**Kick-off: mini sumo robot for a school robotics club**

The club wants a mini sumo robot: a small, self-guided wheeled machine that finds its opponent on a round ring, pushes it off and turns back at the edge. Members aged twelve and up will assemble, wire and program it themselves. We design it and supply ten a year.

What it must do:
- Keep to the class limits of 100 × 100 mm in plan and 500 g.
- Work indoors on a smooth black ring, 770 mm across, with a 25 mm white border. It must find an opponent anywhere on the ring, and sense the border before a wheel leaves the ring.
- Reach at least 0.15 m/s and push with at least 1 N.
- Run its electronics and drive at 5 V, with 7.5 W available when the drive is stalled.
- Give an hour of hard pushing per charge. It recharges from a 5 V USB lead within 16 hours, and charging stops if the battery is too hot or cold.
- Let members change signal wiring without soldering. Plugging in the programming cable must never start the wheels.

What it must survive:
- a 50 N knock on the front from a 500 g opponent
- a 30 N thumb pushing back on the top of the front
- 20 N upward under the rear when it is dropped
- the charging plug pushed home with 35 N, or tugged rearward with 10 N.

Parts should cost no more than €60 a robot, and ten a year won't pay for production tooling.

Our workshop has a small lathe and mill, a laser cutter, a sheet folder, filament and resin printers, a casting bench and an electronics bench. Local firms do machining, sheet metal, plastics and circuit boards, and the usual hobby and fastener suppliers deliver within days.

The designer's answer:

**Design decisions**

**1. Grip limits the push, so small drives are enough**

I expect about 205 g, or 2.0 N. With all of that on the tyres and a friction coefficient of 1, two 44 mm wheels need 2.0 N × 0.022 m / 2 = 0.022 N·m each. A 9 g continuous-rotation servo gives 0.05 N·m steadily and 0.15 N·m at stall. At 500°/s it drives the robot at 8.7 rad/s × 0.022 m = 0.19 m/s.

- Separate gearmotors would need a driver board and brackets. The servo contains its own driver and costs little, which suits the €60 aim.
- Four driven wheels would draw 4 × 0.7 A × 5 V = 14 W when stalled, against the 7.5 W allowed. They would also scrub when turning.

So there are two driven wheels and a ball castor.

**2. Keeping the nose down**

The lip meets an opponent 32 to 36 mm above the floor, so pushing tends to lift the nose. I estimate that the castor lifts at about 1 N.

- The castor is a bought steel one, 45 mm ahead of the axle. Its 36 g gives 0.36 N × 45 mm = 16 N·mm of hold-down, which a light plastic skid would lose.
- The castor is only 20 mm high, so four M3 nuts on each bolt space it 9.6 mm below the plate. The robot stands 3.8° nose-up.
- The plate's rear corner is 21 mm from the axle and the tyre radius is 22 mm, so the plate could never stop a backward tip. A tail skid between the servos does. It hangs 1.5 mm off the floor and lands after about 5° more tilt.

**3. The cell lies over the axle**

One protected 18650 cell of 3.6 Ah supplies the robot. Four AA cells in a flat holder take about 57 mm of length. With the 34.5 mm breadboard that makes 91.5 mm, and only 78.5 mm of plate lies behind the face.

Crosswise, the 74 mm cell holder fits between the tyres with 2 mm at each end and loads the driven wheels. Width over the tyres is 94 mm.

**4. Eyes above, line sensor through the mouth**

An ultrasonic ranger covers 20 to 4,000 mm, more than the ring. Its two 16 mm cans sit in 16.5 mm holes in an upright face.

The line-sensor board is 21 mm wide and passes through a 22 mm mouth. Its emitter and receiver look down through the lip, 23 mm ahead of the castor ball. The trimmer tucks in between their leads, 8 mm ahead of the ranger's cans, where a screwdriver still reaches it. Right ahead of them it would put the board 7 mm beyond the lip and make the robot 104.6 mm long. Here the board ends just behind the lip, and the length is 98 mm.

**5. One printed chassis**

Laser-cut sheets would need brackets for the face and the power boards. A single PLA print includes both and needs no tooling.

- **Plate:** 50 × 96.5 × 4.5 mm. The servo seats are 1.5 mm deep, with 0.5 mm more for glue, which leaves 2.5 mm.
- **Face:** 3 mm thick, with four ribs in front. Without ribs, a 30 N thumb gives 30 × 32.5 / (28 × 3²/6) = 23 MPa beside the mouth, across the print layers. With them, the worst section moves up to the rib tops, at about 30 × 21 / (30.5 × 3²/6) = 14 MPa.
- **Servo fixing:** the ears lie outside the plate's edge, so screws would need extra brackets. Hot glue holds the bodies in their seats.
- **Rack:** the charger board stands in a 1 mm groove, so a plug's 35 N goes into the plate and not the screws.

**6. From spline to floor**

The servo's spline teeth are 0.25 mm deep, too fine to print reliably. The servo's own horn, clipped short, therefore drives each wheel through a pocket, and an M2 × 8 screw holds it.

The wheels are printed in tough resin, which can hold the pocket's 0.1 mm play. The tyres are cast in 30 Shore A silicone, because printed flexible filament is usually much harder and grips less. A ridge keeps each tyre on and five lugs carry the drive.

**7. Two separate 5 V rails**

- The charger gives 0.3 A. A thermistor pressed against the cell stops charging outside about 5 to 45 °C.
- The switch cuts the cell off from the converter.
- The servo rail has a fuse that holds 1.5 A, or 7.5 W. The logic rail has its own 0.35 A fuse.
- The servo rail has no path to the controller's supply, so with the switch off a programming cable can't drive the wheels.

**8. Wiring that members can change**

Signals use jumpers on a 170-point breadboard, which also carries the controller. Soldered wires join the cell, charger, switch and converter. Servo current goes straight to headers on the converter board and stays off the breadboard's 1 A clips. The servo leads rise through an 8.5 × 5 mm slot, which passes one plug beside the other lead.

**Making**

- Chassis: PLA, printed plate down, with supports in the eyes, mouth and seats.
- Tail: PLA, printed on its side, so the layers run along the leg.
- Wheels: tough resin, printed outer face down, which keeps supports out of the horn pocket.
- Tyres: silicone, cast in a two-part mould that parts at mid-tread. The soft ring strips off the mould's ridge.
- Sensor, charger and converter boards: FR4, etched and populated.
- Bought: servos with horns, castor, ranger, controller, breadboard, cell and holder, switch, thermistor, plugs and fasteners.

**Assembly and service**

1. Fit horn and tyre to each wheel, and screw the wheel to its servo.
2. Glue the servos into their seats and pass their plugs up through the slot. Screw on the tail, then bolt on the castor. These screw heads are covered later.
3. Tilt the line sensor through the mouth and glue it. Glue in the ranger and plug in the sensor.
4. Press the breadboard onto its putty and add the controller.
5. Fit the foam pad, thermistor, charger, converter and switch, and solder the power wires.
6. Screw down the holder and snap in the cell. Check both rails before connecting jumpers and servos.
7. Find each servo's stop value and set the trimmer.

The cell lifts out from above, once the loose wires are moved aside. The tail's screws are under the holder, and a failed servo must be prised from its glue.

**Check against the brief**

The model doesn't yet have three changes needed before release: the corner line sensors, the servo rail's latch and a skirt below the lip.

- **Width, 100 mm:** met, 94 mm.
- **Length, 100 mm:** met, 14.5 + 83.4 = 98 mm from the lip to the switch tower.
- **Mass, 500 g:** met, about 205 g estimated.
- **Finding an opponent:** to be tested. The range is ample at the far end, but slanted or soft bodies may return little sound. An opponent touching the lip is only about 15 mm from the cans, under the ranger's 20 mm minimum, so the controller's program must take an echo lost at close range as contact and keep pushing.
- **Sensing the border:** missed at a glancing approach, to be tested head-on. Within about 17° of the edge a wheel can leave first, and nothing looks behind. The emitter is about 28 mm above the floor, so contrast decides the head-on case. Before release the robot needs a line sensor low over the floor at each corner, about 30 mm from the middle. One is then 25 − (94 / 2 − 30) = 8 mm into the white when a tyre reaches the ring's edge. Still to be worked out are the legs that hold the four boards just off the floor, clear of the tyres and of the robot's tilt, and their wiring.
- **Speed, 0.15 m/s:** met, 0.19 m/s.
- **Push, 1 N:** to be tested. I estimate 1.1 to 1.2 N, with the robot resting on its tail.
- **7.5 W at 5 V:** to be tested at first switch-on, rail by rail.
- **One hour of pushing:** met, 3.6 Ah / 2.6 A = 1.4 h at the highest stalled draw.
- **Charging within 16 h:** met, 3.6 Ah / 0.3 A = 12 h plus the tapering end, about 13 h, with the temperature stop.
- **Signal wiring:** met. Changes at the breadboard need no solder.
- **Programming cable:** missed with the power switch on, because the controller can restart its program while the servos are live. With the switch off, the cable can't power them, so members must switch off first. Before release the converter board needs a latch that cuts the servo rail whenever the controller restarts, until someone presses a start button. Still to be worked out are its circuit, the button's place and how to keep a dip in the supply from tripping it in a bout.
- **50 N knock:** met against a flat opponent, which hits the lip 0.5 mm ahead of the sensor board. The lip sees only 50 / (15.5 × 4.5) = 0.7 MPa beside its window. An opponent that overhangs the lip can still hit the board and put 50 / 124 = 0.4 MPa into its glue, which is to be tested.
- **30 N thumb:** to be tested, because the 14 MPa acts across the layers.
- **20 N under the rear:** met, 20 × 16 / (8 × 10²/6) = 2.4 MPa in the tail, with at most 11 N on its front screw.
- **Charging plug:** 35 N met, at 35 / (14.3 × 1.6) = 1.5 MPa on the groove's floor. The 10 N tug is to be tested: the 2 mm wall would reach about 27 MPa alone, though the switch tower beside it shares the load. I must first work out the tower's share, and thicken the wall if that is too small.
- **€60:** not costed. Hobby servos, stock modules, printing and cast tyres serve it, but the parts list must be priced before release.
- **No production tooling:** met. The only mould is the tyres', which our workshop can make.
- **Built by members aged twelve and up:** to be tried with a group of them, above all the soldering and hot glue.

The high lip is a further weakness: a low, wedge-shaped opponent can get beneath it. The skirt must close that gap almost to the floor. Its fixing, and how it clears the line sensor's view, aren't settled yet.

design.py (build123d, millimetres) builds the pieces and their assembly, and ends with product, the parts list, where each made piece names the folder of its shop programs. Its other words: bodies: what moves as one, the first standing still; joins: how the copies of a body hold; joints: a tree, each at 0 in the pose drawn; holds_by: the pair that keeps a setting, or hand, or load; couples: gears, screws, belts and cables; rolls: how it runs on the floor; cables: drawn only; order: each copy with the way it comes from, and how far; show: about six seconds of the product at work; along: threaded on before the wire is fixed; yearly: how many are made in a year; spec: the ratings, loads, sizes and flows of such a product; turn: leaves its place by turning; drives: what moves each axis. Part 1 of 2:

FILE: design.py
"""Mini sumo robot: a printed chassis on two servo-driven wheels and a ball castor.

Sizes on the robot count from the plate's underside (z), the front of the face (y) and the middle (x).
It drives toward -y, so its right wheel is the one at -x.
"""
import math

from build123d import *


UP = (Align.CENTER, Align.CENTER, Align.MIN)
DOWN = (Align.CENTER, Align.CENTER, Align.MAX)
SIDES = (-1, 1)

# Chassis
PLATE_W, PLATE_T = 50, 4.5
PLATE_L = 96.5  # the rear edge lies just inside the tyres
LIP = 15
FACE_H, FACE_T = 34.5, 3
EYE_PITCH, EYE_D = 26, 16.5  # for the cans of an HC-SR04 ranger
EYE_Z = PLATE_T + 24
MOUTH_W, MOUTH_H, MOUTH_R = 22, 14.5, 7
RIB_T, RIB_H, RIB_L, RIB_INSET = 2.4, 11.5, 14.5, 1
SEAT_DEPTH, SEAT_PLAY = 1.5, 0.3  # seats for 9 g micro servos
SEAT_LEDGE, SEAT_GLUE = 2, 0.5  # each servo stops on two ledges, with a line of hot glue between them
WINDOW_L, WINDOW_W = 19, 8  # the line sensor looks down through it
LEAD_IN, BOLT_LEAD_IN = 0.4, 0.3
# thread-forming screws for plastics, 2 mm, hold the boards, the cell holder and the tail
FORMER_D, FORMER_PITCH, FORMER_PILOT, FORMER_HOLE, FORMER_HEAD, FORMER_HEAD_H = 2, 0.8, 1.6, 2.2, 3.8, 1.5
BOARD_SCREW_L, HOLDER_SCREW_L, TAIL_SCREW_L = 5, 5, 8

# Micro servo: z is the output's axis, 0 under the ears; the motor lies toward -x
SERVO_L, SERVO_W, SERVO_WALL, SERVO_CORNER = 22.8, 12.2, 0.8, 0.7
SERVO_MID = SERVO_W / 2 - SERVO_L / 2
SERVO_BOTTOM, SERVO_SEAM, SERVO_TOP, COLLAR_TOP, SPLINE_END = -15.9, -11.5, 6.8, 10.8, 13.8
SERVO_DECK = 1
EARS_L, EAR_T, EAR_PITCH, EAR_HOLE, EAR_SLIT = 32.3, 2.5, 27.8, 2, 1.1
COLLAR_D, TURRET_D = 11.6, 5.6
SPLINE_D, SPLINE_ROOT, SPLINE_TEETH = 4.8, 4.3, 21  # the micro servo's standard spline, with an M2 thread
SPLINE_THREAD, SPLINE_THREAD_DEPTH = 2, 5.6
CASE_SCREW_D, CASE_SCREW_L, CASE_SCREW_INSET, CASE_POST_D = 1, 19, 1.3, 2
SERVO_LEAD_D = 1.1
SERVO_LEAD_Z = SERVO_SEAM - 0.7
SERVO_BOARD_Z, SERVO_BOARD_T = -14.6, 0.8
MOTOR_D, MOTOR_FLATS, MOTOR_L, MOTOR_SHAFT = 10, 8, 12, 1
GEAR_PIN_D, GEAR_PLAY = 1.2, 0.05
# module, pinion's teeth, wheel's teeth, from the motor out: 261 to 1
STAGES = [(0.2, 9, 47), (0.25, 10, 38), (0.3, 8, 32), (0.4, 7, 23)]
GEAR_SHIFT = 0.35
# wheel's underside, wheel's top and pinion's top of each compound gear
GEAR_LEVELS = [(0.6, 1.8, 3.45), (2.1, 3.3, 5.35), (3.5, 5.2, 9.7)]
PIN_X = -STAGES[3][0] * (STAGES[3][1] + STAGES[3][2]) / 2
MOTOR_X = PIN_X - STAGES[0][0] * (STAGES[0][1] + STAGES[0][2]) / 2
GEAR_X = [PIN_X, 0, PIN_X]
SERVO_X = 26  # from the middle to the ears
AXLE_Y, AXLE_Z = 61, SEAT_DEPTH - SERVO_W / 2
SEAT_L = PLATE_W / 2 - SERVO_X - SERVO_BOTTOM
SEAT_PLACES = [(side * (PLATE_W - SEAT_L) / 2, AXLE_Y + SERVO_MID) for side in SIDES]

# The servo's own horn, its two arms clipped short: z = 0 on its outer face
HORN_HUB_D, HORN_SOCKET, HORN_FLOOR = 7, 2.6, 1
HORN_L, HORN_T, HORN_ROOT_W, HORN_TIP_W, HORN_PLAY = 13, 1.5, 6, 5, 0.1

# Wheel and tyre: z is the axle, 0 on the horn's outer face
TYRE_D, TYRE_W, TYRE_SHOULDER, TYRE_STRETCH = 44, 8, 1.2, 0.8
TYRE_Z = -1.8
RIM_D, RIM_T = 36, 1.6
RIDGE_W, RIDGE_H = 3, 0.8  # keeps the tyre on
TYRE_LUG_W = 4  # at each spoke a lug of the tyre lies in a gap of the ridge and takes the drive
HUB_D, HUB_FLOOR, HUB_TOP = 9, 2, 3
BOSS_D, BOSS_TOP = 16, 1  # holds the horn, on the inner side
SPOKES, SPOKE_ROOT_W, SPOKE_TIP_W, SPOKE_T = 5, 4.2, 3, 3.5
WHEEL_SCREW_L, WHEEL_SCREW_HOLE, WHEEL_SCREW_SEAT = 8, 2.4, 4.6  # ISO 7045 M2

# Ball castor: z = 0 on the flange's top
CASTOR_Y, CASTOR_H, CASTOR_SHEET = 16, 20, 1
CASTOR_BALL, CASTOR_OUT, CASTOR_BOWL_D, CASTOR_BOWL_R = 15, 3, 27, 11.5
CASTOR_FLANGE_D, CASTOR_EAR_D, CASTOR_HOLE = 30.5, 8.4, 4
CASTOR_CENTRE = CASTOR_BALL / 2 - CASTOR_H
SMALL_BALL, BALL_PLAY = 2.5, 0.02
SMALL_BALL_RINGS = [(20, 6), (39, 9), (58, 11), (77, 14)]  # angle from the pole, count
BOLT_PITCH, BOLT_L, BOLT_HOLE = 40, 25, 3.4  # ISO 7045 M3, tightened to 0.12 N m on the PLA
NUT_H, NUT_FLATS, SPACER_NUTS = 2.4, 5.5, 4  # ISO 4032 M3; the spacer nuts jam one another, the last one takes thread lock
CASTOR_Z = -SPACER_NUTS * NUT_H

# Headers and plugs, on the 2.54 mm grid
GRID, PIN, PIN_OUT, PIN_TAIL, PIN_GRIP = 2.54, 0.64, 6, 2.4, 0.02
ANGLED_BACK = 1.5
SOCKET_L = 14
PLUG_H, PLUG_D, PLUG_SHANK, PLUG_PIN_L = 10, 2.5, 1.9, 6
BOARD_T = 1.6
WIRE_D, RIBBON_D = 1.4, 1.3

# Ultrasonic ranger: z = 0 on the board's front, the cans toward +z
RANGER_L, RANGER_W, RANGER_T, RANGER_Y = 45, 20, 1.2, 10
CAN_D, CAN_H, CAN_MOUTH, CAN_WALL = 16, 12, 12.8, 0.5
MESH_PITCH, MESH_WIRE = 0.8, 0.25
RANGER_HEADER_Y = 7.5
FILLET_LEG = 2  # hot glue round each can, behind the face

# Line sensor board: y as on the robot
SENSOR_W, SENSOR_FRONT, SENSOR_REAR = 21, -14.8, 15.2  # it ends just behind the lip
OPTIC_PITCH, OPTIC_Y = 11, -7
TRIMMER_AT, TRIMMER_W, TRIMMER_L, TRIMMER_H, TRIMMER_ROTOR = (0, -10), 6.6, 7, 4.9, 3.2  # between the optics' leads
TRIMMER_PINS = [(-GRID, 0), (0, GRID), (GRID, 0)]  # the middle one to the rear, clear of the glue
TRIMMER_HOLES = [(TRIMMER_AT[0] + x, TRIMMER_AT[1] + y) for x, y in TRIMMER_PINS]
OPTIC_HOLES = [[(side * OPTIC_PITCH / 2, OPTIC_Y + lead * GRID / 2) for lead in SIDES] for side in SIDES]  # emitter, receiver
SENSOR_HEADER_Y = 13.3
LEAD_HOLE, PIN_HOLE, WIRE_HOLE = 0.9, 1, 1.1
BEAD_L, BEAD_W, BEAD_T = 18, 3.6, 1  # hot glue
BEAD_Y = (-13, 9)  # one under the front end, one under the header's
SENSOR_Z = PLATE_T + BEAD_T
SENSOR_SWING = 23  # tilted so far, its emitter and receiver pass over the lip

# Breadboard and controller
BREADBOARD_L, BREADBOARD_W, BREADBOARD_H, BREADBOARD_Y = 45, 34.5, 9, 32.8
COLUMNS, ROWS, TIE_HOLE = 17, 5, 1
CLIP_L, CLIP_W, CLIP_H, CLIP_T, CLIP_GAP, BACKING_T = 12.1, 1.5, 7.6, 0.3, 0.4, 0.4
PUTTY_T, PUTTY_X, PUTTY_Y = 3, 19.5, 34.5
# place along the strip, half width, top
PUTTY_LUMPS = [(-13.5, 2, 2.6), (-10.5, 3.4, 3.4), (-7, 4, 3.8), (-3.5, 4.7, 4.6), (0, 4.7, 4.4), (3.5, 4, 3.6), (7, 4.4, 4), (10.5, 4.6, 4.2), (13.5, 3.4, 3.4)]
BREADBOARD_Z = PLATE_T + PUTTY_T
BREADBOARD_TOP = BREADBOARD_Z + BREADBOARD_H
NANO_L, NANO_W, NANO_PINS, NANO_ROWS = 43.2, 17.8, 15, 6 * GRID
NANO_Y = BREADBOARD_Y - GRID / 2
ICSP_X = -19.3

# Supply
HOLDER_L, HOLDER_W, HOLDER_H, HOLDER_WALL, HOLDER_ROUND = 74, 21, 19.5, 1.2, 3.5
HOLDER_NOTCH_X, HOLDER_NOTCH_W, HOLDER_NOTCH_DEPTH = 32, 5, 5.2
HOLDER_GRIP, EYELET_D, CONTACT_T = 0.35, 5, 0.3
TAG_W, TAG_L, TAG_SLOPE = 2, 13, 27  # solder tag from each contact out through the front wall
KEY_RIB_W, KEY_RIB_PITCH, KEY_RIB_PROUD = 2, 10.4, 0.5  # beside the plus contact: only a button reaches it, so a reversed cell stays dead
HOLDER_SCREW_PITCH, HOLDER_SCREW_Y, HOLDER_SCREW_Z = 40, -6.5, 1.3  # sunk in the thick side of the floor, 1 mm clear of the cell's sleeve
HOLDER_WINDOW_L, HOLDER_WINDOW_W = 14, 7  # in the holder's floor
SADDLE_W, SADDLE_L, SADDLE_H, SADDLE_Y = 6, 15, 2, AXLE_Y - 1.5  # the holder is screwed down on two of them
HOLDER_Z = PLATE_T + SADDLE_H
HOLDER_SCREWS = [(side * HOLDER_SCREW_PITCH / 2, AXLE_Y + HOLDER_SCREW_Y) for side in SIDES]
CELL_D, CELL_L, CELL_Z = 18.6, 69, 10.7  # protected 18650 cell; the bay takes one of up to 70 mm
CELL_BUTTON, CELL_BUTTON_D, CELL_PLAY = 1, 6.6, 0.2
CELL_TIP = -HOLDER_L / 2 + HOLDER_WALL + CONTACT_T
THERMISTOR_L, THERMISTOR_W, THERMISTOR_T, THERMISTOR_WIRE = 4, 3.2, 2, 0.7
THERMISTOR_Z = HOLDER_Z + CELL_Z - CELL_D / 2 - THERMISTOR_T
FOAM_W, FOAM_T = 6, 2  # through the holder's window it presses the thermistor on the cell

# Rack, printed on the plate behind the holder: a tower for the switch, a wall for the charger and two posts for the converter
RACK_Y, RACK_T = AXLE_Y + HOLDER_W / 2 + 0.5, 3.5
BACK_Y, REAR_Y = RACK_Y + RACK_T, PLATE_L - LIP
GROOVE_DEPTH, BOARD_PLAY = 1, 0.2  # the boards stand in a groove, against the tower's sides
TOWER_W, TOWER_TOP, TOWER_FOOT, TOWER_WAIST = 16, 25.5, 6, 12
WALL_T, WALL_TOP, WALL_RAIL = 2, 23.5, 15  # under its rail the wall leaves air and room for solder
INNER_POST_W, INNER_POST_TOP, OUTER_POST_W, OUTER_POST_TOP = 6, 18.5, 5, 10.5  # the servo leads come up between the posts
LEAD_SLOT_W = 5  # in the plate between the posts: one servo's plug passes beside the other's lead
SWITCH_L, SWITCH_W, SWITCH_H, SWITCH_TRAVEL, SWITCH_LUG_PITCH, SWITCH_LUG = 12.7, 6.9, 8, 4, 4.7, 3.2
SWITCH_X, SWITCH_Y, SWITCH_Z = -2.5, (RACK_Y + REAR_Y) / 2, 22
SWITCH_PLAY, LUG_SLOT_W, LUG_SLOT_TOP = 0.15, 3, 20.5
LEVER_L, LEVER_W, LEVER_OUT = 4, 3, 4
CHARGER_W, CHARGER_H = 18, 27.5
CHARGER_X, CHARGER_Z = SWITCH_X - TOWER_W / 2 - BOARD_PLAY - CHARGER_W / 2, PLATE_T - GROOVE_DEPTH + CHARGER_H / 2
CHARGER_PADS = {name: (6.6 - 3.3 * k, -11.5) for k, name in enumerate(["cell minus", "ground out", "minus out", "cell plus", "plus out"])}
CHARGER_INLET_PADS = [(side * 7.1, 11.7) for side in SIDES]
CHARGER_SCREWS = [(side * 6, 1.5) for side in SIDES]
THERMISTOR_HOLES = [(7.4, -5), (7.4, -7)]
USB_Y, USB_PEG_PITCH = 9, 4.4  # USB Mini-B socket
CONVERTER_W, CONVERTER_H = 30, 26
CONVERTER_X, CONVERTER_Z = SWITCH_X + TOWER_W / 2 + BOARD_PLAY + CONVERTER_W / 2, PLATE_T - GROOVE_DEPTH + CONVERTER_H / 2
CONVERTER_PADS = {"plus in": (-1.8, 6.5), "minus in": (1.4, 6.5), "5 V out": (13, 11.2), "left signal": (-5, 11.2), "right signal": (1.4, 11.2)}
CONVERTER_SCREWS = [(12, -1.5), (-1.8, -9.6)]
SERVO_HEADERS = [(7, 3.5), (-10.7, 3.5)]  # right, left
BOARD_SCREWS = [(x - u, z + v) for x, z, places in ((CHARGER_X, CHARGER_Z, CHARGER_SCREWS), (CONVERTER_X, CONVERTER_Z, CONVERTER_SCREWS)) for u, v in places]

# The robot stands nose-up on its tyres and the castor's ball
BALL_AHEAD, BALL_BELOW = AXLE_Y - CASTOR_Y, AXLE_Z - CASTOR_Z - CASTOR_CENTRE
PITCH = math.degrees(math.atan2(BALL_BELOW, BALL_AHEAD) - math.asin((TYRE_D - CASTOR_BALL) / 2 / math.hypot(BALL_AHEAD, BALL_BELOW)))
STANCE = Pos(0, AXLE_Y, TYRE_D / 2) * Rot(-PITCH, 0, 0) * Pos(0, -AXLE_Y, -AXLE_Z)

# Tail skid between the servos: it lands when a push has lifted the nose by about 5 degrees
TAIL_W, TAIL_FOOT_Y, TAIL_FOOT_L, TAIL_FOOT_H = 8, 59.5, 22, 6
TAIL_SEAT, TAIL_PLAY, TAIL_SCREW_PITCH = 1, 0.15, 15
TAIL_ROOT_Y, TAIL_ROOT_R, TAIL_TIP_Y, TAIL_TIP_R, TAIL_CLEAR = 64.5, 5, 80.5, 3, 1.5
TAIL_TIP_Z = AXLE_Z + (TAIL_CLEAR + TAIL_TIP_R - TYRE_D / 2 + (TAIL_TIP_Y - AXLE_Y) * math.sin(math.radians(PITCH))) / math.cos(math.radians(PITCH))
TAIL_SCREWS = [(0, TAIL_FOOT_Y + side * TAIL_SCREW_PITCH / 2) for side in SIDES]


# ---------------------------------------------------------------- made pieces

def upright(x, y, z, facing=1):
    """z toward the rear (or the front), y up."""
    return Location(Plane((x, y, z), x_dir=(-facing, 0, 0), z_dir=(0, facing, 0)))


def chassis_rack():
    """What carries the charger, the switch and the converter."""
    left, right, outer = SWITCH_X - TOWER_W / 2, SWITCH_X + TOWER_W / 2, CHARGER_X - CHARGER_W / 2
    floor, overhang, relief = PLATE_T - GROOVE_DEPTH, REAR_Y - RACK_Y - TOWER_FOOT, RACK_T - WALL_T
    with BuildPart() as rack:
        with BuildSketch(Plane.YZ.offset(left)):  # tower; wires pass behind its foot
            Polygon((RACK_Y, floor), (RACK_Y + TOWER_FOOT, floor), (RACK_Y + TOWER_FOOT, TOWER_WAIST), (REAR_Y, TOWER_WAIST + overhang), (REAR_Y, TOWER_TOP), (RACK_Y, TOWER_TOP), align=None)
        extrude(amount=TOWER_W)
        with Locations((SWITCH_X, SWITCH_Y, SWITCH_Z)):
            Box(SWITCH_L + 2 * SWITCH_PLAY, SWITCH_W + 2 * SWITCH_PLAY, SWITCH_H, align=UP, mode=Mode.SUBTRACT)
        chamfer(rack.faces().sort_by(Axis.Z)[-1].inner_wires()[0].edges(), BOLT_LEAD_IN)
        with Locations((SWITCH_X, SWITCH_Y, TOWER_WAIST)):  # a slot for each lug; the middle one's wire rises in front of the switch
            with GridLocations(SWITCH_LUG_PITCH, 0, 3, 1):
                Box(LUG_SLOT_W, TOWER_W, LUG_SLOT_TOP - TOWER_WAIST, align=UP, mode=Mode.SUBTRACT)
                Box(LUG_SLOT_W, SWITCH_W, SWITCH_Z - TOWER_WAIST, align=UP, mode=Mode.SUBTRACT)
            Box(LUG_SLOT_W, SWITCH_W, TOWER_TOP, align=(Align.CENTER, Align.MAX, Align.MIN), mode=Mode.SUBTRACT)
        with BuildSketch(Plane.XZ.offset(-BACK_Y)):  # wall and posts
            Polygon((left, PLATE_T), (left, WALL_TOP), (outer, WALL_TOP), (outer, WALL_RAIL), (-PLATE_W / 2, WALL_RAIL + outer + PLATE_W / 2), (-PLATE_W / 2, PLATE_T), align=None)
            with Locations((right, PLATE_T)):
                Rectangle(INNER_POST_W, INNER_POST_TOP - PLATE_T, align=Align.MIN)
            with Locations((PLATE_W / 2 - OUTER_POST_W, PLATE_T)):
                Rectangle(OUTER_POST_W, OUTER_POST_TOP - PLATE_T, align=Align.MIN)
        extrude(amount=RACK_T)
        with BuildSketch(Plane.YZ.offset(outer)):
            Polygon((BACK_Y, PLATE_T), (BACK_Y, WALL_RAIL), (BACK_Y - relief, WALL_RAIL - relief), (BACK_Y - relief, PLATE_T), align=None)
        extrude(amount=left - outer, mode=Mode.SUBTRACT)
        with Locations(*[upright(x, BACK_Y, z) for x, z in BOARD_SCREWS]):
            CounterSinkHole(FORMER_PILOT / 2, FORMER_HOLE / 2, RACK_T, counter_sink_angle=90)
    return rack.part


def make_chassis():
    rib_x = [side * x for side in SIDES for x in (MOUTH_W / 2 + RIB_T / 2, PLATE_W / 2 - RIB_INSET - RIB_T / 2)]
    rack = chassis_rack()
    with BuildPart() as chassis:
        with Locations((0, PLATE_L / 2 - LIP, 0)):
            Box(PLATE_W, PLATE_L, PLATE_T, align=UP)
        with BuildSketch(Plane.XZ):  # face
            with Locations((0, PLATE_T + FACE_H / 2)):
                Rectangle(PLATE_W, FACE_H)
            with Locations((0, PLATE_T + MOUTH_H - MOUTH_W / 2)):
                RectangleRounded(MOUTH_W, MOUTH_W, MOUTH_R, mode=Mode.SUBTRACT)
            with Locations(*[(side * EYE_PITCH / 2, EYE_Z) for side in SIDES]):
                Circle(EYE_D / 2, mode=Mode.SUBTRACT)
        extrude(amount=-FACE_T)
        eyes = chassis.edges().filter_by(GeomType.CIRCLE).filter_by(lambda e: abs(e.radius - EYE_D / 2) < 0.01)
        chamfer(eyes.group_by(Axis.Y)[-1], LEAD_IN)
        with BuildSketch(*[Plane.YZ.offset(x) for x in rib_x]):
            Polygon((0, PLATE_T), (0, PLATE_T + RIB_H), (-RIB_L, PLATE_T), align=None)
        extrude(amount=RIB_T / 2, both=True)
        with BuildSketch():
            with Locations((0, OPTIC_Y)):
                SlotOverall(WINDOW_L, WINDOW_W)
        extrude(amount=PLATE_T, mode=Mode.SUBTRACT)
        with Locations(((SWITCH_X + TOWER_W / 2 + INNER_POST_W + PLATE_W / 2 - OUTER_POST_W) / 2, BACK_Y - LEAD_SLOT_W / 2, 0)):  # passes a servo's plug
            Box(PLATE_W / 2 - OUTER_POST_W - SWITCH_X - TOWER_W / 2 - INNER_POST_W, LEAD_SLOT_W, PLATE_T, align=UP, mode=Mode.SUBTRACT)
        with Locations((0, TAIL_FOOT_Y, 0)):
            Box(TAIL_W + 2 * TAIL_PLAY, TAIL_FOOT_L + 2 * TAIL_PLAY, TAIL_SEAT, align=UP, mode=Mode.SUBTRACT)
        chamfer(chassis.edges().group_by(Axis.Z)[0], LEAD_IN)
        with Locations(*SEAT_PLACES):  # square walls; the servo's own bevels lead it in
            Box(SEAT_L, SERVO_L + 2 * SEAT_PLAY, SEAT_DEPTH, align=UP, mode=Mode.SUBTRACT)
            Box(SEAT_L, SERVO_L - 2 * SEAT_LEDGE, SEAT_DEPTH + SEAT_GLUE, align=UP, mode=Mode.SUBTRACT)
        with BuildSketch(Plane.YZ):  # groove for the power boards
            behind = BACK_Y + BOARD_T + BOARD_PLAY
            Polygon((BACK_Y, PLATE_T), (BACK_Y, PLATE_T - GROOVE_DEPTH), (behind, PLATE_T - GROOVE_DEPTH), (behind, PLATE_T - LEAD_IN), (behind + LEAD_IN, PLATE_T), align=None)
        extrude(amount=PLATE_W / 2, both=True, mode=Mode.SUBTRACT)
        add(rack)
        with Locations(*[(x, SADDLE_Y, HOLDER_Z) for x, _ in HOLDER_SCREWS]):
            Box(SADDLE_W, SADDLE_L, SADDLE_H, align=DOWN)
        with Locations(*[(x, y, HOLDER_Z) for x, y in HOLDER_SCREWS]):
            CounterSinkHole(FORMER_PILOT / 2, FORMER_HOLE / 2, counter_sink_angle=90)
        with Locations(*[(x, y, PLATE_T) for x, y in TAIL_SCREWS]):
            Hole(FORMER_HOLE / 2, PLATE_T)
        with Locations(*[(side * BOLT_PITCH / 2, CASTOR_Y, PLATE_T) for side in SIDES]):
            CounterSinkHole(BOLT_HOLE / 2, BOLT_HOLE / 2 + BOLT_LEAD_IN, counter_sink_angle=90)
    return chassis.part


def make_tail():
    with BuildPart() as tail:
        with BuildSketch(Plane.YZ):
            with BuildLine():
                CenterArc((TAIL_ROOT_Y, TAIL_SEAT - TAIL_FOOT_H), TAIL_ROOT_R, 0, 360)
                CenterArc((TAIL_TIP_Y, TAIL_TIP_Z), TAIL_TIP_R, 0, 360)
            make_hull()
            with Locations((TAIL_FOOT_Y, TAIL_SEAT - TAIL_FOOT_H / 2)):
                Rectangle(TAIL_FOOT_L, TAIL_FOOT_H)
        extrude(amount=TAIL_W / 2, both=True)
        chamfer([e for k in (0, -1) for e in tail.faces().sort_by(Axis.X)[k].edges()], BOLT_LEAD_IN)
        with Locations(*[(x, y, TAIL_SEAT) for x, y in TAIL_SCREWS]):
            CounterSinkHole(FORMER_PILOT / 2, FORMER_HOLE / 2, TAIL_FOOT_H, counter_sink_angle=90)
    return tail.part


def horn_outline(play=0):
    with BuildSketch() as outline:
        Circle(HORN_HUB_D / 2 + play)
        tip, root, end = HORN_L / 2 + play, HORN_ROOT_W / 2 + play, HORN_TIP_W / 2 + play
        Polygon((0, -root), (tip, -end), (tip, end), (0, root), (-tip, end), (-tip, -end), align=None)
    return outline.sketch


def tyre_lugs():
    """Where the rim's ridge is broken; z = 0 in the middle of the tread."""
    with BuildPart() as lugs:
        with BuildSketch():
            with PolarLocations(RIM_D / 2, SPOKES):
                Rectangle(2 * RIM_T, TYRE_LUG_W)
            Circle(RIM_D / 2, mode=Mode.SUBTRACT)
        extrude(amount=RIDGE_W / 2, both=True)
    return lugs.part


def make_wheel():
    outer, inner, face = RIM_D / 2, RIM_D / 2 - RIM_T, TYRE_Z + TYRE_W
    lugs, pocket = tyre_lugs(), horn_outline(HORN_PLAY)
    with BuildPart() as spokes:
        with BuildSketch(Plane.XZ):  # the dish that the spokes lie in
            with BuildLine():
                crown = ThreePointArc((HUB_D / 2 - 1, HUB_TOP - 0.5), (outer * 0.6, face - 1.3), (inner + 0.5, face - 0.3))
                Polyline(crown @ 1, crown @ 1 - (0, SPOKE_T), (HUB_D / 2 - 1, TYRE_Z), crown @ 0)
            make_face()
        revolve()
        with BuildSketch():
            with PolarLocations(0, SPOKES):
                Polygon((0, -SPOKE_ROOT_W / 2), (outer, -SPOKE_TIP_W / 2), (outer, SPOKE_TIP_W / 2), (0, SPOKE_ROOT_W / 2), align=None)
        extrude(amount=TYRE_W, both=True, mode=Mode.INTERSECT)
    with BuildPart() as wheel:
        with BuildSketch(Plane.XZ) as rim:
            with Locations((outer - RIM_T / 2, TYRE_Z + TYRE_W / 2)):
                Rectangle(RIM_T, TYRE_W)
            chamfer(rim.vertices(), 0.3)
            with Locations((outer, TYRE_Z + TYRE_W / 2)):
                Rectangle(2 * RIDGE_H, RIDGE_W)
            chamfer(rim.vertices().group_by(Axis.X)[-1], LEAD_IN)
        revolve()
        with Locations((0, 0, TYRE_Z + TYRE_W / 2)):
            add(lugs, mode=Mode.SUBTRACT)
        with Locations((0, 0, TYRE_Z)):
            Cylinder(HUB_D / 2, HUB_TOP - TYRE_Z, align=UP)
            Cylinder(BOSS_D / 2, BOSS_TOP - TYRE_Z, align=UP)
        add(spokes.part)
        extrude(pocket, amount=TYRE_Z, mode=Mode.SUBTRACT)
        chamfer(wheel.edges().filter_by_position(Axis.Z, TYRE_Z - 0.01, TYRE_Z + 0.01).filter_by(lambda e: math.hypot((e @ 0.5).X, (e @ 0.5).Y) < HORN_L / 2 + 0.5), BOLT_LEAD_IN)
        with Locations((0, 0, HUB_TOP)):
            CounterBoreHole(WHEEL_SCREW_HOLE / 2, WHEEL_SCREW_SEAT / 2, HUB_TOP - HUB_FLOOR)
    return wheel.part


def make_tyre():
    bore, lugs = (RIM_D - TYRE_STRETCH) / 2, tyre_lugs()
    with BuildPart() as tyre:
        with BuildSketch(Plane.XZ) as section:
            with Locations((bore, 0)):
                Rectangle(TYRE_D / 2 - bore, TYRE_W, align=Align.MIN)
            fillet(section.vertices().group_by(Axis.X)[-1], TYRE_SHOULDER)
            with Locations((RIM_D / 2, TYRE_W / 2)):
                Rectangle(2 * RIDGE_H, RIDGE_W, mode=Mode.SUBTRACT)
        revolve()
        with Locations((0, 0, TYRE_W / 2)):
            add(lugs)
    return tyre.part


def row(count, at=(0, 0)):
    """Places of a header's pins, along x."""
    return [(at[0] + (k - (count - 1) / 2) * GRID, at[1]) for k in range(count)]


def bare_board(width, length, middle, holes):
    with BuildPart() as board:
        with BuildSketch():
            with Locations((0, middle)):
                Rectangle(width, length)
            for diameter, places in holes:
                with Locations(*places):
                    Circle(diameter / 2, mode=Mode.SUBTRACT)
        extrude(amount=BOARD_T)
    return board.part


def make_sensor_board():
    return bare_board(SENSOR_W, SENSOR_REAR - SENSOR_FRONT, (SENSOR_REAR + SENSOR_FRONT) / 2, [(LEAD_HOLE, [*OPTIC_HOLES[0], *OPTIC_HOLES[1], *TRIMMER_HOLES]), (PIN_HOLE, row(3, (0, SENSOR_HEADER_Y)))])


def make_charger_board():
    return bare_board(CHARGER_W, CHARGER_H, 0, [(WIRE_HOLE, [*CHARGER_PADS.values(), *CHARGER_INLET_PADS]), (LEAD_HOLE, THERMISTOR_HOLES), (FORMER_HOLE, CHARGER_SCREWS), (PIN_HOLE, [(side * USB_PEG_PITCH / 2, USB_Y) for side in SIDES])])


def make_converter_board():
    return bare_board(CONVERTER_W, CONVERTER_H, 0, [(WIRE_HOLE, CONVERTER_PADS.values()), (FORMER_HOLE, CONVERTER_SCREWS), (PIN_HOLE, [p for at in SERVO_HEADERS for p in row(3, at)])])


# ---------------------------------------------------------------- micro servo

CASE_SCREWS = [(SERVO_MID + a * (SERVO_L / 2 - CASE_SCREW_INSET), b * (SERVO_W / 2 - CASE_SCREW_INSET)) for a in SIDES for b in SIDES]


def spline_outline():
    radii = SPLINE_D / 2, SPLINE_ROOT / 2
    corners = [(radii[k % 2] * math.cos(k * math.pi / SPLINE_TEETH), radii[k % 2] * math.sin(k * math.pi / SPLINE_TEETH)) for k in range(2 * SPLINE_TEETH)]
    return Face(Wire.make_polygon(corners))


def servo_shell(low, high, room_low, room_high):
    """One storey of the case, with its four screw posts."""
    with BuildPart() as shell:
        with Locations((SERVO_MID, 0, low)):
            Box(SERVO_L, SERVO_W, high - low, align=UP)
        chamfer(shell.edges().filter_by(Axis.Z), SERVO_CORNER)
        chamfer(shell.edges().group_by(Axis.Z)[-1], 0.2)  # the seam
        with BuildSketch(Plane.XY.offset(room_low)):
            with Locations((SERVO_MID, 0)):
                Rectangle(SERVO_L - 2 * SERVO_WALL, SERVO_W - 2 * SERVO_WALL)
            with Locations(*CASE_SCREWS):
                Circle(CASE_POST_D / 2, mode=Mode.SUBTRACT)
        extrude(amount=room_high - room_low, mode=Mode.SUBTRACT)
        with Locations(*[(x, y, SERVO_BOTTOM) for x, y in CASE_SCREWS]):
            Cylinder(CASE_SCREW_D / 2, CASE_SCREW_L + 2, align=UP, mode=Mode.SUBTRACT)
    return shell.part


def make_servo_top_case():
    shell = servo_shell(0, SERVO_TOP, 0, SERVO_TOP - SERVO_WALL)
    with BuildPart() as case:
        add(shell)
        with BuildSketch():  # ears
            with Locations((SERVO_MID, 0)):
                RectangleRounded(EARS_L, SERVO_W - 2 * SERVO_CORNER, 0.6)
                Rectangle(SERVO_L, SERVO_W, mode=Mode.SUBTRACT)
                with GridLocations(EAR_PITCH, 0, 2, 1):
                    Circle(EAR_HOLE / 2, mode=Mode.SUBTRACT)
                with GridLocations(EARS_L, 0, 2, 1):
                    Rectangle(EARS_L - EAR_PITCH, EAR_SLIT, mode=Mode.SUBTRACT)
        extrude(amount=EAR_T)
        for x, diameter in ((0, COLLAR_D), (PIN_X, TURRET_D)):
            with Locations((x, 0, SERVO_TOP)):
                Cylinder(diameter / 2, COLLAR_TOP - SERVO_TOP, align=UP)
        for x, diameter in ((0, COLLAR_D), (PIN_X, TURRET_D)):
            with Locations((x, 0, GEAR_LEVELS[2][2] + GEAR_PLAY)):
                Cylinder(diameter / 2 - 0.7, 5, align=DOWN, mode=Mode.SUBTRACT)
        with Locations((0, 0, COLLAR_TOP)):
            Hole((SPLINE_D + GEAR_PLAY) / 2)
        with Locations((PIN_X, 0, COLLAR_TOP - LEAD_IN)):
            Cylinder(GEAR_PIN_D / 2, 1, align=DOWN, mode=Mode.SUBTRACT)
    return case.part


def make_servo_middle_case():
    shell = servo_shell(SERVO_SEAM, 0, SERVO_SEAM, -SERVO_DECK)
    with BuildPart() as case:
        add(shell)
        for x, levels in zip(GEAR_X, GEAR_LEVELS[:2]):  # bosses under the first two gears
            with Locations((x, 0, 0)):
                Cylinder(1, levels[0] - GEAR_PLAY, align=UP)
                Hole(GEAR_PIN_D / 2)
        with Locations((MOTOR_X, 0, 0)):
            Hole(2)
    return case.part


def make_servo_bottom_case():
    shell = servo_shell(SERVO_BOTTOM, SERVO_SEAM, SERVO_BOTTOM + SERVO_WALL, SERVO_SEAM)
    with BuildPart() as case:
        add(shell)
        with Locations(*[(x, y, SERVO_BOTTOM) for x, y in CASE_SCREWS]):
            Cylinder(0.9, 0.7, align=UP, mode=Mode.SUBTRACT)
        with Locations((SERVO_W / 2, 0, SERVO_SEAM)):  # where the lead comes out
            Box(3, 3 * SERVO_LEAD_D + 0.6, SERVO_LEAD_D + 0.4, align=DOWN, mode=Mode.SUBTRACT)
    return case.part


def make_servo_screw():
    with BuildPart() as screw:
        Cylinder(CASE_SCREW_D / 2, CASE_SCREW_L, align=DOWN)
        Cylinder(0.85, 0.6, align=UP)
        with Locations((0, 0, 0.6)):
            with PolarLocations(0, 2, angular_range=180):
                Box(1.1, 0.25, 0.7, mode=Mode.SUBTRACT)
    return screw.part


def make_servo_motor():
    """Flat-sided can with its two magnets, bushes and tags; z = 0 on its front."""
    with BuildPart() as motor:
        with BuildSketch():
            Circle(MOTOR_D / 2)
            Rectangle(MOTOR_FLATS, MOTOR_D, mode=Mode.INTERSECT)
        extrude(amount=-MOTOR_L)
        Cylinder(2, SERVO_DECK, align=UP)
        with Locations((0, 0, -0.6)):
            Cylinder(MOTOR_FLATS / 2 - 0.5, MOTOR_L - 2, align=DOWN, mode=Mode.SUBTRACT)
        with Locations(*[(0, side * 3, -MOTOR_L) for side in SIDES]):
            Box(1.2, 0.3, -SERVO_DECK - MOTOR_L - SERVO_BOARD_Z - SERVO_BOARD_T, align=DOWN)
        Hole((MOTOR_SHAFT + GEAR_PLAY) / 2)
    return motor.part


def make_servo_rotor():
    """Three-pole armature, commutator and shaft."""
    with BuildPart() as rotor:
        with BuildSketch(Plane.XY.offset(-1.8)):
            Circle(MOTOR_FLATS / 2 - 0.7)
            with PolarLocations(2.2, 3):
                Circle(0.8, mode=Mode.SUBTRACT)
                Rectangle(2, 0.6, align=(Align.MIN, Align.CENTER), mode=Mode.SUBTRACT)
        extrude(amount=-6)
        with Locations((0, 0, -0.6 - GEAR_PLAY)):
            Cylinder(1, MOTOR_L - 2 - 2 * GEAR_PLAY, align=DOWN)
        with Locations((0, 0, -MOTOR_L)):
            Cylinder(MOTOR_SHAFT / 2, MOTOR_L + SERVO_DECK + GEAR_LEVELS[1][0], align=UP)
    return rotor.part


def gear_outline(stage, pinion, gap_toward_motor=False):
    """Involute teeth at 20 degrees; a tooth points along +x, or else a gap along -x."""
    module, teeth = STAGES[stage][0], STAGES[stage][1 if pinion else 2]
    shift, pressure = GEAR_SHIFT if pinion else -GEAR_SHIFT, math.radians(20)
    pitch = module * teeth / 2
    base, tip, root = pitch * math.cos(pressure), pitch + module * (shift + 0.9), pitch + module * (shift - 1.2)
    start = max(base, root)
    involute = lambda angle: math.tan(angle) - angle
    half = lambda r: (math.pi / 2 + 2 * shift * math.tan(pressure) - 0.1) / teeth + involute(pressure) - involute(math.acos(min(base / r, 1)))
    polar = lambda r, angle: Vector(r * math.cos(angle), r * math.sin(angle))
    edges = []
    for k in range(teeth):
        a = 2 * math.pi * k / teeth + gap_toward_motor * (math.pi + math.pi / teeth)
        for way in SIDES:
            edges.append(Edge.make_three_point_arc(*(polar(r, a + way * half(r)) for r in (start, (start + tip) / 2, tip))))
            if root < start:
                edges.append(Edge.make_line(polar(root, a + way * half(start)), polar(start, a + way * half(start))))
        edges.append(Edge.make_line(polar(tip, a - half(tip)), polar(tip, a + half(tip))))
        edges.append(Edge.make_line(polar(root, a + half(start)), polar(root, a + 2 * math.pi / teeth - half(start))))
    return Face(Wire(edges))


def make_servo_pinion():
    with BuildPart() as pinion:
        extrude(Pos(0, 0, 0.3) * gear_outline(0, True), amount=GEAR_LEVELS[1][0] - 0.3, dir=(0, 0, 1))
        Hole(MOTOR_SHAFT / 2)
    return pinion.part


def compound_gear(k):
    low, step, high = GEAR_LEVELS[k]
    with BuildPart() as gear:
        extrude(Pos(0, 0, low) * gear_outline(k, False, k < 2), amount=step - low, dir=(0, 0, 1))
        extrude(Pos(0, 0, step) * gear_outline(k + 1, True, k == 1), amount=high - step, dir=(0, 0, 1))
        Hole((GEAR_PIN_D + GEAR_PLAY) / 2)
    return gear.part


def make_servo_first_gear():
    return compound_gear(0)


def make_servo_second_gear():
    return compound_gear(1)


def make_servo_third_gear():
    return compound_gear(2)


def make_servo_output_gear():
    foot, low, high = GEAR_LEVELS[1][2] + GEAR_PLAY, SERVO_TOP - SERVO_WALL, GEAR_LEVELS[2][2]
    with BuildPart() as gear:
        extrude(Pos(0, 0, low) * gear_outline(3, False, True), amount=high - low, dir=(0, 0, 1))
        with Locations((0, 0, foot)):
            Cylinder(SPLINE_D / 2, COLLAR_TOP + 0.2 - foot, align=UP)
        extrude(Pos(0, 0, COLLAR_TOP) * spline_outline(), amount=SPLINE_END - COLLAR_TOP, dir=(0, 0, 1))
        with Locations((0, 0, foot)):
            Cylinder((GEAR_PIN_D + GEAR_PLAY) / 2, 2.3, align=UP, mode=Mode.SUBTRACT)
        with Locations((0, 0, SPLINE_END)):
            Hole(SPLINE_THREAD / 2, SPLINE_THREAD_DEPTH)
    return gear.part


def make_servo_horn():
    """Its moulded socket is a light press on the spline."""
    outline = horn_outline()
    with BuildPart() as horn:
        extrude(outline, amount=-HORN_T)
        Cylinder(HORN_HUB_D / 2, HORN_FLOOR + HORN_SOCKET, align=DOWN)
        extrude(Pos(0, 0, -HORN_FLOOR) * spline_outline(), amount=HORN_SOCKET, dir=(0, 0, -1), mode=Mode.SUBTRACT)
        with Locations((0, 0, -HORN_FLOOR - HORN_SOCKET)):
            Cone(SPLINE_D / 2 + 0.1, SPLINE_ROOT / 2 - 0.05, LEAD_IN, align=UP, mode=Mode.SUBTRACT)
        Hole(WHEEL_SCREW_HOLE / 2)
    return horn.part


def make_servo_gear_pin():
    with BuildPart() as pin:
        with Locations((0, 0, -SERVO_DECK)):
            Cylinder(GEAR_PIN_D / 2, COLLAR_TOP - LEAD_IN + SERVO_DECK, align=UP)
    return pin.part


def make_servo_potentiometer():
    """Fixed at neutral; its shaft is the axle of the second gear and the output gear."""
    with BuildPart() as pot:
        with Locations((0, 0, -SERVO_DECK)):
            Cylinder(4.6, 4, align=DOWN)
            Cylinder(GEAR_PIN_D / 2, 8.5, align=UP)
        with Locations(*[(-3, y, SERVO_BOARD_Z + SERVO_BOARD_T) for y in (-2, 0, 2)]):
            Box(0.3, 0.8, 9, align=UP)
    return pot.part


def make_servo_board():
    with BuildPart() as board:
        with Locations((SERVO_MID, 0, SERVO_BOARD_Z)):
            Box(SERVO_L - 2.4, 7.2, SERVO_BOARD_T, align=UP)
        with Locations((-0.2, 0, SERVO_BOARD_Z + SERVO_BOARD_T)):  # pulse decoder and H-bridge
            Box(3.9, 4.9, 1.5, align=UP)
        with Locations(*[(-5.5, side * 1.8, SERVO_BOARD_Z + SERVO_BOARD_T) for side in SIDES]):
            Box(1.25, 2, 1, align=UP)
    return board.part


# ---------------------------------------------------------------- castor and fasteners

def castor_bowl(wall):
    with BuildPart() as bowl:
        Cylinder(CASTOR_BOWL_D / 2 - wall, CASTOR_H - CASTOR_OUT - wall, align=DOWN)
        fillet(bowl.edges().sort_by(Axis.Z)[0], CASTOR_BOWL_R - wall)
    return bowl.part


def make_castor_shell():
    outside, room = castor_bowl(0), castor_bowl(CASTOR_SHEET)
    with BuildPart() as shell:
        with BuildSketch():
            with BuildLine():
                CenterArc((0, 0), CASTOR_FLANGE_D / 2, 0, 360)
                for side in SIDES:
                    CenterArc((side * BOLT_PITCH / 2, 0), CASTOR_EAR_D / 2, 0, 360)
            make_hull()
            with GridLocations(BOLT_PITCH, 0, 2, 1):
                Circle(CASTOR_HOLE / 2, mode=Mode.SUBTRACT)
        extrude(amount=-CASTOR_SHEET)
        add(outside)
        add(room, mode=Mode.SUBTRACT)
        with Locations((0, 0, CASTOR_CENTRE)):
            Sphere(CASTOR_BALL / 2 + 0.1, mode=Mode.SUBTRACT)
    return shell.part


def make_castor_seat():
    """Hard cup that the small balls run in; z = 0 at the main ball's centre."""
    track = CASTOR_BALL / 2 + SMALL_BALL + 2 * BALL_PLAY
    room = castor_bowl(CASTOR_SHEET)
    with BuildPart() as seat:
        Sphere(track + CASTOR_SHEET)
        Cylinder(CASTOR_BOWL_D / 2, 5, align=UP)  # its rim fills the bowl
        Sphere(track, mode=Mode.SUBTRACT)
        split(bisect_by=Plane.XY.offset(0.5))
        with Locations((0, 0, -CASTOR_CENTRE)):
            add(room, mode=Mode.INTERSECT)
    return seat.part


def make_castor_ball():
    with BuildPart() as ball:
        Sphere(CASTOR_BALL / 2)
    return ball.part


def make_castor_small_ball():
    with BuildPart() as ball:
        Sphere(SMALL_BALL / 2)
    return ball.part


def pan_screw(thread, length, head, height):
    with BuildPart() as screw:
        Cylinder(head / 2, height, align=UP)
        fillet(screw.edges().sort_by(Axis.Z)[-1], height * 0.6)
        Cylinder(thread / 2, length, align=DOWN)
        chamfer(screw.edges().sort_by(Axis.Z)[0], thread * 0.12)
        with Locations((0, 0, height)):
            with PolarLocations(0, 2, angular_range=180):
                Box(head * 0.5, thread * 0.22, height * 1.2, mode=Mode.SUBTRACT)
    return screw.part


def make_castor_bolt():
    return pan_screw(3, BOLT_L, 5.6, 2.4)


def make_wheel_screw():
    return pan_screw(SPLINE_THREAD, WHEEL_SCREW_L, 4, 1.6)


def make_board_screw():
    return pan_screw(FORMER_D, BOARD_SCREW_L, FORMER_HEAD, FORMER_HEAD_H)


def make_tail_screw():
    return pan_screw(FORMER_D, TAIL_SCREW_L, FORMER_HEAD, FORMER_HEAD_H)


def make_holder_screw():
    """Countersunk; z = 0 on the head's top."""
    with BuildPart() as screw:
        Cylinder(FORMER_D / 2, HOLDER_SCREW_L, align=DOWN)
        chamfer(screw.edges().sort_by(Axis.Z)[0], FORMER_D * 0.12)
        Cone(FORMER_D / 2, FORMER_HEAD / 2, (FORMER_HEAD - FORMER_D) / 2, align=DOWN)
        with PolarLocations(0, 2, angular_range=180):
            Box(FORMER_HEAD * 0.5, FORMER_D * 0.22, FORMER_HEAD_H, mode=Mode.SUBTRACT)
    return screw.part


def make_castor_nut():
    with BuildPart() as nut:
        Cylinder(NUT_FLATS / math.sqrt(3) + 0.05, NUT_H, align=UP)
        chamfer(nut.edges().filter_by(GeomType.CIRCLE), 0.4)
        with BuildSketch():
            RegularPolygon(NUT_FLATS / 2, 6, major_radius=False)
            Circle(1.5, mode=Mode.SUBTRACT)
        extrude(amount=NUT_H, mode=Mode.INTERSECT)
    return nut.part


# ---------------------------------------------------------------- headers and plugs

def header_bar(places):
    with BuildPart() as bar:
        with BuildSketch() as beads:
            with Locations(*places):
                Polygon(*[(a * x, a * y) for a in SIDES for x, y in ((GRID / 2, -0.9), (GRID / 2, 0.9), (0.9, GRID / 2), (-0.9, GRID / 2))], align=None)
                Rectangle(PIN, PIN, mode=Mode.SUBTRACT)
        extrude(amount=GRID)
    return bar.part


def make_header_bar():
    return header_bar(row(3))


def make_header_pin():
    with BuildPart() as pin:
        with Locations((0, 0, -PIN_TAIL)):
            Box(PIN, PIN, PIN_TAIL + GRID + PIN_OUT, align=UP)
    return pin.part


def make_angled_header_pin():
    """It rises from the board at z = 0 and points along +y."""
    with BuildPart() as pin:
        with Locations((0, 0, -PIN_TAIL)):
            Box(PIN, PIN, PIN_TAIL + GRID / 2 + PIN / 2, align=UP)
        with Locations((0, 0, GRID / 2)):
            Box(PIN, ANGLED_BACK + GRID + PIN_OUT, PIN, align=(Align.CENTER, Align.MIN, Align.CENTER))
    return pin.part


def socket_plug(ways):
    with BuildPart() as plug:
        Box(ways * GRID, GRID - 0.1, SOCKET_L, align=UP)
        chamfer(plug.edges().filter_by(Axis.Z).group_by(Axis.Y)[-1], LEAD_IN)  # these corners show which way it goes
        with Locations(*row(ways)):
            Box(PIN - PIN_GRIP, PIN - PIN_GRIP, PIN_OUT + 0.5, align=UP, mode=Mode.SUBTRACT)
            with Locations((0, 0, SOCKET_L)):
                Box(1.7, 1.7, 2, align=DOWN, mode=Mode.SUBTRACT)
            with Locations((0, -GRID / 2, SOCKET_L / 2)):
                Box(1.4, 0.6, 4, mode=Mode.SUBTRACT)
    return plug.part


def make_three_way_plug():
    return socket_plug(3)


def make_four_way_plug():
    return socket_plug(4)


def make_jumper_plug():
    with BuildPart() as plug:
        Cone(PLUG_SHANK / 2 - 0.1, PLUG_SHANK / 2 + 0.15, PLUG_H - 2, align=UP)
        with Locations((0, 0, PLUG_H)):
            Cylinder(PLUG_D / 2, 2, align=DOWN)
        Box(PIN, PIN, PLUG_PIN_L, align=DOWN)
    return plug.part


# ---------------------------------------------------------------- sensors

def make_ranger_board():
    with BuildPart() as board:
        Box(RANGER_L, RANGER_W, RANGER_T, align=DOWN)
        with GridLocations(RANGER_L - 3.5, RANGER_W - 3.5, 2, 2):
            Hole(0.9)
        with Locations(*row(4, (0, RANGER_HEADER_Y))):
            Hole(PIN_HOLE / 2)
    return board.part


def make_ranger_can():
    with BuildPart() as can:
        Cylinder(CAN_D / 2, CAN_H, align=UP)
        fillet(can.edges().sort_by(Axis.Z)[-1], CAN_WALL)
        with Locations((0, 0, 1)):
            Cylinder(CAN_D / 2 - CAN_WALL, CAN_H - 1 - CAN_WALL, align=UP, mode=Mode.SUBTRACT)
        with Locations((0, 0, CAN_H)):
            Hole(CAN_MOUTH / 2, 2 * CAN_WALL)
    return can.part


def make_ranger_mesh():
    count = round(CAN_MOUTH / MESH_PITCH) + 1
    gaps = [at for at in GridLocations(MESH_PITCH, MESH_PITCH, count, count).local_locations if at.position.length < CAN_MOUTH / 2 + 0.2]
    with BuildPart() as mesh:
        with BuildSketch(Plane.XY.offset(CAN_H - CAN_WALL)):
            Circle(CAN_D / 2 - CAN_WALL)
            with Locations(*gaps):
                Rectangle(MESH_PITCH - MESH_WIRE, MESH_PITCH - MESH_WIRE, mode=Mode.SUBTRACT)
        extrude(amount=-MESH_WIRE)
        with BuildSketch(Plane.XY.offset(1)):  # black sleeve that holds the mesh up to the rim
            Circle(CAN_D / 2 - CAN_WALL)
            Circle(CAN_D / 2 - 2 * CAN_WALL, mode=Mode.SUBTRACT)
        extrude(amount=CAN_H - 1 - CAN_WALL - MESH_WIRE)
    return mesh.part


def make_ranger_cone():
    """Piezo disc on its post, with the cone that it drives."""
    with BuildPart() as cone:
        with BuildSketch(Plane.XZ):
            Polygon((0, 1), (2, 1), (2, 5), (4.5, 5), (4.5, 5.6), (0.8, 5.6), (3.6, 7.8), (3.6, 8.1), (0, 6), align=None)
        revolve()
    return cone.part


def make_ranger_crystal():
    with BuildPart() as crystal:
        with BuildSketch():
            with Locations((0, -RANGER_HEADER_Y)):
                SlotOverall(10.2, 3.8)
        extrude(amount=3.5)
        fillet(crystal.edges().group_by(Axis.Z)[-1], 0.5)
    return crystal.part


def make_ranger_chips():
    """On the back: driver, amplifier, timer and the header's bar; z = 0 on that face."""
    bar = header_bar(row(4, (0, RANGER_HEADER_Y)))
    with BuildPart() as chips:
        with Locations(*[(side * 15, 0) for side in SIDES]):
            Box(3.9, 8.7, 1.5, align=UP)
        with Locations((8, 1)):
            Box(3.9, 4.9, 1.5, align=UP)
        add(bar)
    return chips.part


def make_trimmer_body():
    with BuildPart() as body:
        Box(TRIMMER_W, TRIMMER_L, TRIMMER_H, align=UP)
        fillet(body.edges().filter_by(Axis.Z), 0.3)
        Box(TRIMMER_W - 1.6, TRIMMER_L, 0.4, align=UP, mode=Mode.SUBTRACT)  # it stands on two feet
        with GridLocations(TRIMMER_W, 3, 2, 2):
            Box(0.7, 0.9, TRIMMER_H, align=UP, mode=Mode.SUBTRACT)
        with Locations((0, 0, TRIMMER_H)):
            Hole((TRIMMER_ROTOR + 0.1) / 2, 2)
        with Locations(*[(x, y, -PIN_TAIL) for x, y in TRIMMER_PINS]):
            Cylinder(0.25, PIN_TAIL + 0.5, align=UP)
    return body.part


def make_trimmer_rotor():
    with BuildPart() as rotor:
        with Locations((0, 0, TRIMMER_H)):
            Cylinder(TRIMMER_ROTOR / 2, 2, align=DOWN)
            with PolarLocations(0, 2, start_angle=20, angular_range=180):
                Box(2.4, 0.55, 1.6, mode=Mode.SUBTRACT)
    return rotor.part


def make_optic():
    """5 mm emitter or receiver, its leads clipped."""
    with BuildPart() as optic:
        Cylinder(2.5, 8.6, align=UP)
        fillet(optic.edges().sort_by(Axis.Z)[-1], 2.4)
        Cylinder(2.9, 1, align=UP)
        with GridLocations(0, GRID, 1, 2):
            Box(0.5, 0.5, PIN_TAIL, align=DOWN)
    return optic.part


# ---------------------------------------------------------------- breadboard and controller

def tie_point(column, place):
    """Columns count from 0 at -x; places from 1 at the middle, negative toward the front."""
    return (column - (COLUMNS - 1) / 2) * GRID, math.copysign(abs(place) + 0.5, place) * GRID


STRIPS = [tie_point(column, side * (ROWS + 1) / 2) for column in range(COLUMNS) for side in SIDES]

def make_breadboard_body():
    with BuildPart() as body:
        Box(BREADBOARD_L, BREADBOARD_W, BREADBOARD_H, align=UP)
        fillet(body.edges().filter_by(Axis.Z), 0.6)
        with Locations((0, 0, BREADBOARD_H)):
            Box(BREADBOARD_L - 6, 2.4, 2, align=DOWN, mode=Mode.SUBTRACT)
        with GridLocations(BREADBOARD_L, 0, 2, 1):  # slots for joining boards
            Box(2.4, 3.6, 5.5, align=UP, mode=Mode.SUBTRACT)
        with BuildSketch(Plane.XY.offset(BACKING_T)):
            with Locations(*STRIPS):
                Rectangle(CLIP_W, CLIP_L)
        extrude(amount=CLIP_H - BACKING_T, mode=Mode.SUBTRACT)
        with BuildSketch(Plane.XY.offset(BREADBOARD_H)):
            with Locations(*STRIPS):
                with GridLocations(0, GRID, 1, ROWS):
                    Rectangle(TIE_HOLE, TIE_HOLE)
        extrude(amount=CLIP_H - BREADBOARD_H, mode=Mode.SUBTRACT)
    return body.part


def make_breadboard_clip():
    """One five-way strip."""
    with BuildPart() as clip:
        with Locations((0, 0, BACKING_T)):
            Box(CLIP_W, CLIP_L, CLIP_H - BACKING_T, align=UP)
        with Locations((0, 0, BACKING_T + CLIP_T)):
            Box(CLIP_W - 2 * CLIP_T, CLIP_L, CLIP_H - 2.2, align=UP, mode=Mode.SUBTRACT)
            Box(CLIP_GAP, CLIP_L, CLIP_H, align=UP, mode=Mode.SUBTRACT)  # jaws, closer than a pin is thick
    return clip.part


def make_putty():
    """A strip squeezed out under the breadboard's end, which lies toward +x of it."""
    with BuildPart() as putty:
        for y, half, top in PUTTY_LUMPS:
            with BuildSketch(Plane.XZ.offset(-y)):
                with Locations((0, top * 0.35)):
                    Ellipse(half, top * 0.65)
        loft()
        split(bisect_by=Plane.XY)
        with Locations((PUTTY_X, 0, PUTTY_T)):
            Box(BREADBOARD_L, BREADBOARD_W, BREADBOARD_H, align=UP, mode=Mode.SUBTRACT)
    return putty.part


NANO_SIDE_PINS = [p for side in SIDES for p in row(NANO_PINS, (0, side * NANO_ROWS / 2))]
ICSP_PINS = [(ICSP_X + side * GRID / 2, k * GRID) for side in SIDES for k in (-1, 0, 1)]


def make_controller_board():
    with BuildPart() as board:
        with BuildSketch():
            Rectangle(NANO_L, NANO_W)
            with Locations(*NANO_SIDE_PINS, *ICSP_PINS):
                Circle(PIN_HOLE / 2, mode=Mode.SUBTRACT)
            with GridLocations(16 * GRID, NANO_ROWS, 2, 2):
                Circle(0.8, mode=Mode.SUBTRACT)
        extrude(amount=BOARD_T)
    return board.part


def make_controller_chips():
    """Processor, reset button, lamps and header bars; USB bridge and regulator underneath."""
    side_bars, icsp_bar = header_bar(NANO_SIDE_PINS), header_bar(ICSP_PINS)
    with BuildPart() as chips:
        with Locations((0, 0, -GRID)):
            add(side_bars)
        with Locations((0, 0, BOARD_T)):
            add(icsp_bar)
            with Locations((5, 0)):
                Box(7, 7, 1.1, rotation=(0, 0, 45), align=UP)
            with Locations((-5, 0)):
                Box(3.5, 6, 1.6, align=UP)
                Box(1.4, 2.8, 2.3, align=UP)
            with Locations((-11, 0)):
                with GridLocations(0, 2.2, 1, 4):
                    Box(2, 1.25, 0.8, align=UP)
        with Locations((7, 0)):
            Box(9.9, 3.9, 1.5, align=DOWN)
        with Locations((-12, 0)):
            Box(3.5, 6.5, 1.6, align=DOWN)
    return chips.part


def make_controller_pins():
    with BuildPart() as pins:
        with Locations(*[(x, y, BOARD_T + 0.8) for x, y in NANO_SIDE_PINS]):
            Box(PIN, PIN, PIN_TAIL + GRID + PIN_OUT, align=DOWN)
        with Locations(*[(x, y, BOARD_T - PIN_TAIL) for x, y in ICSP_PINS]):
            Box(PIN, PIN, PIN_TAIL + GRID + PIN_OUT, align=UP)
    return pins.part


def make_controller_socket():
    """USB Mini-B."""
    with BuildPart() as socket:
        with BuildSketch(Plane.YZ.offset(NANO_L / 2 + 1.5)) as shell:
            with Locations((0, BOARD_T + 2)):
                Rectangle(7.7, 4)
            chamfer(shell.vertices().group_by(Axis.Y)[0], 0.8)
        extrude(amount=-9)
        with BuildSketch(Plane.YZ.offset(NANO_L / 2 + 1.5)) as mouth:
            with Locations((0, BOARD_T + 2)):
                Rectangle(6.9, 3.1)
            chamfer(mouth.vertices().group_by(Axis.Y)[0], 0.6)
            with Locations((0, BOARD_T + 2.2)):
                Rectangle(5, 1.2, mode=Mode.SUBTRACT)
        extrude(amount=-6.5, mode=Mode.SUBTRACT)
    return socket.part


# ---------------------------------------------------------------- supply

def holder_tags():
    """x is the cell's axis."""
    with BuildPart() as tags:
        with Locations(*[Location((side * (CELL_TIP - CONTACT_T / 2), 0, 0), (TAG_SLOPE, 0, 0)) for side in SIDES]):
            with Locations((0, -TAG_L, 0)):
                Box(CONTACT_T, TAG_L - EYELET_D / 2, TAG_W, align=(Align.CENTER, Align.MIN, Align.CENTER))
    return tags.part
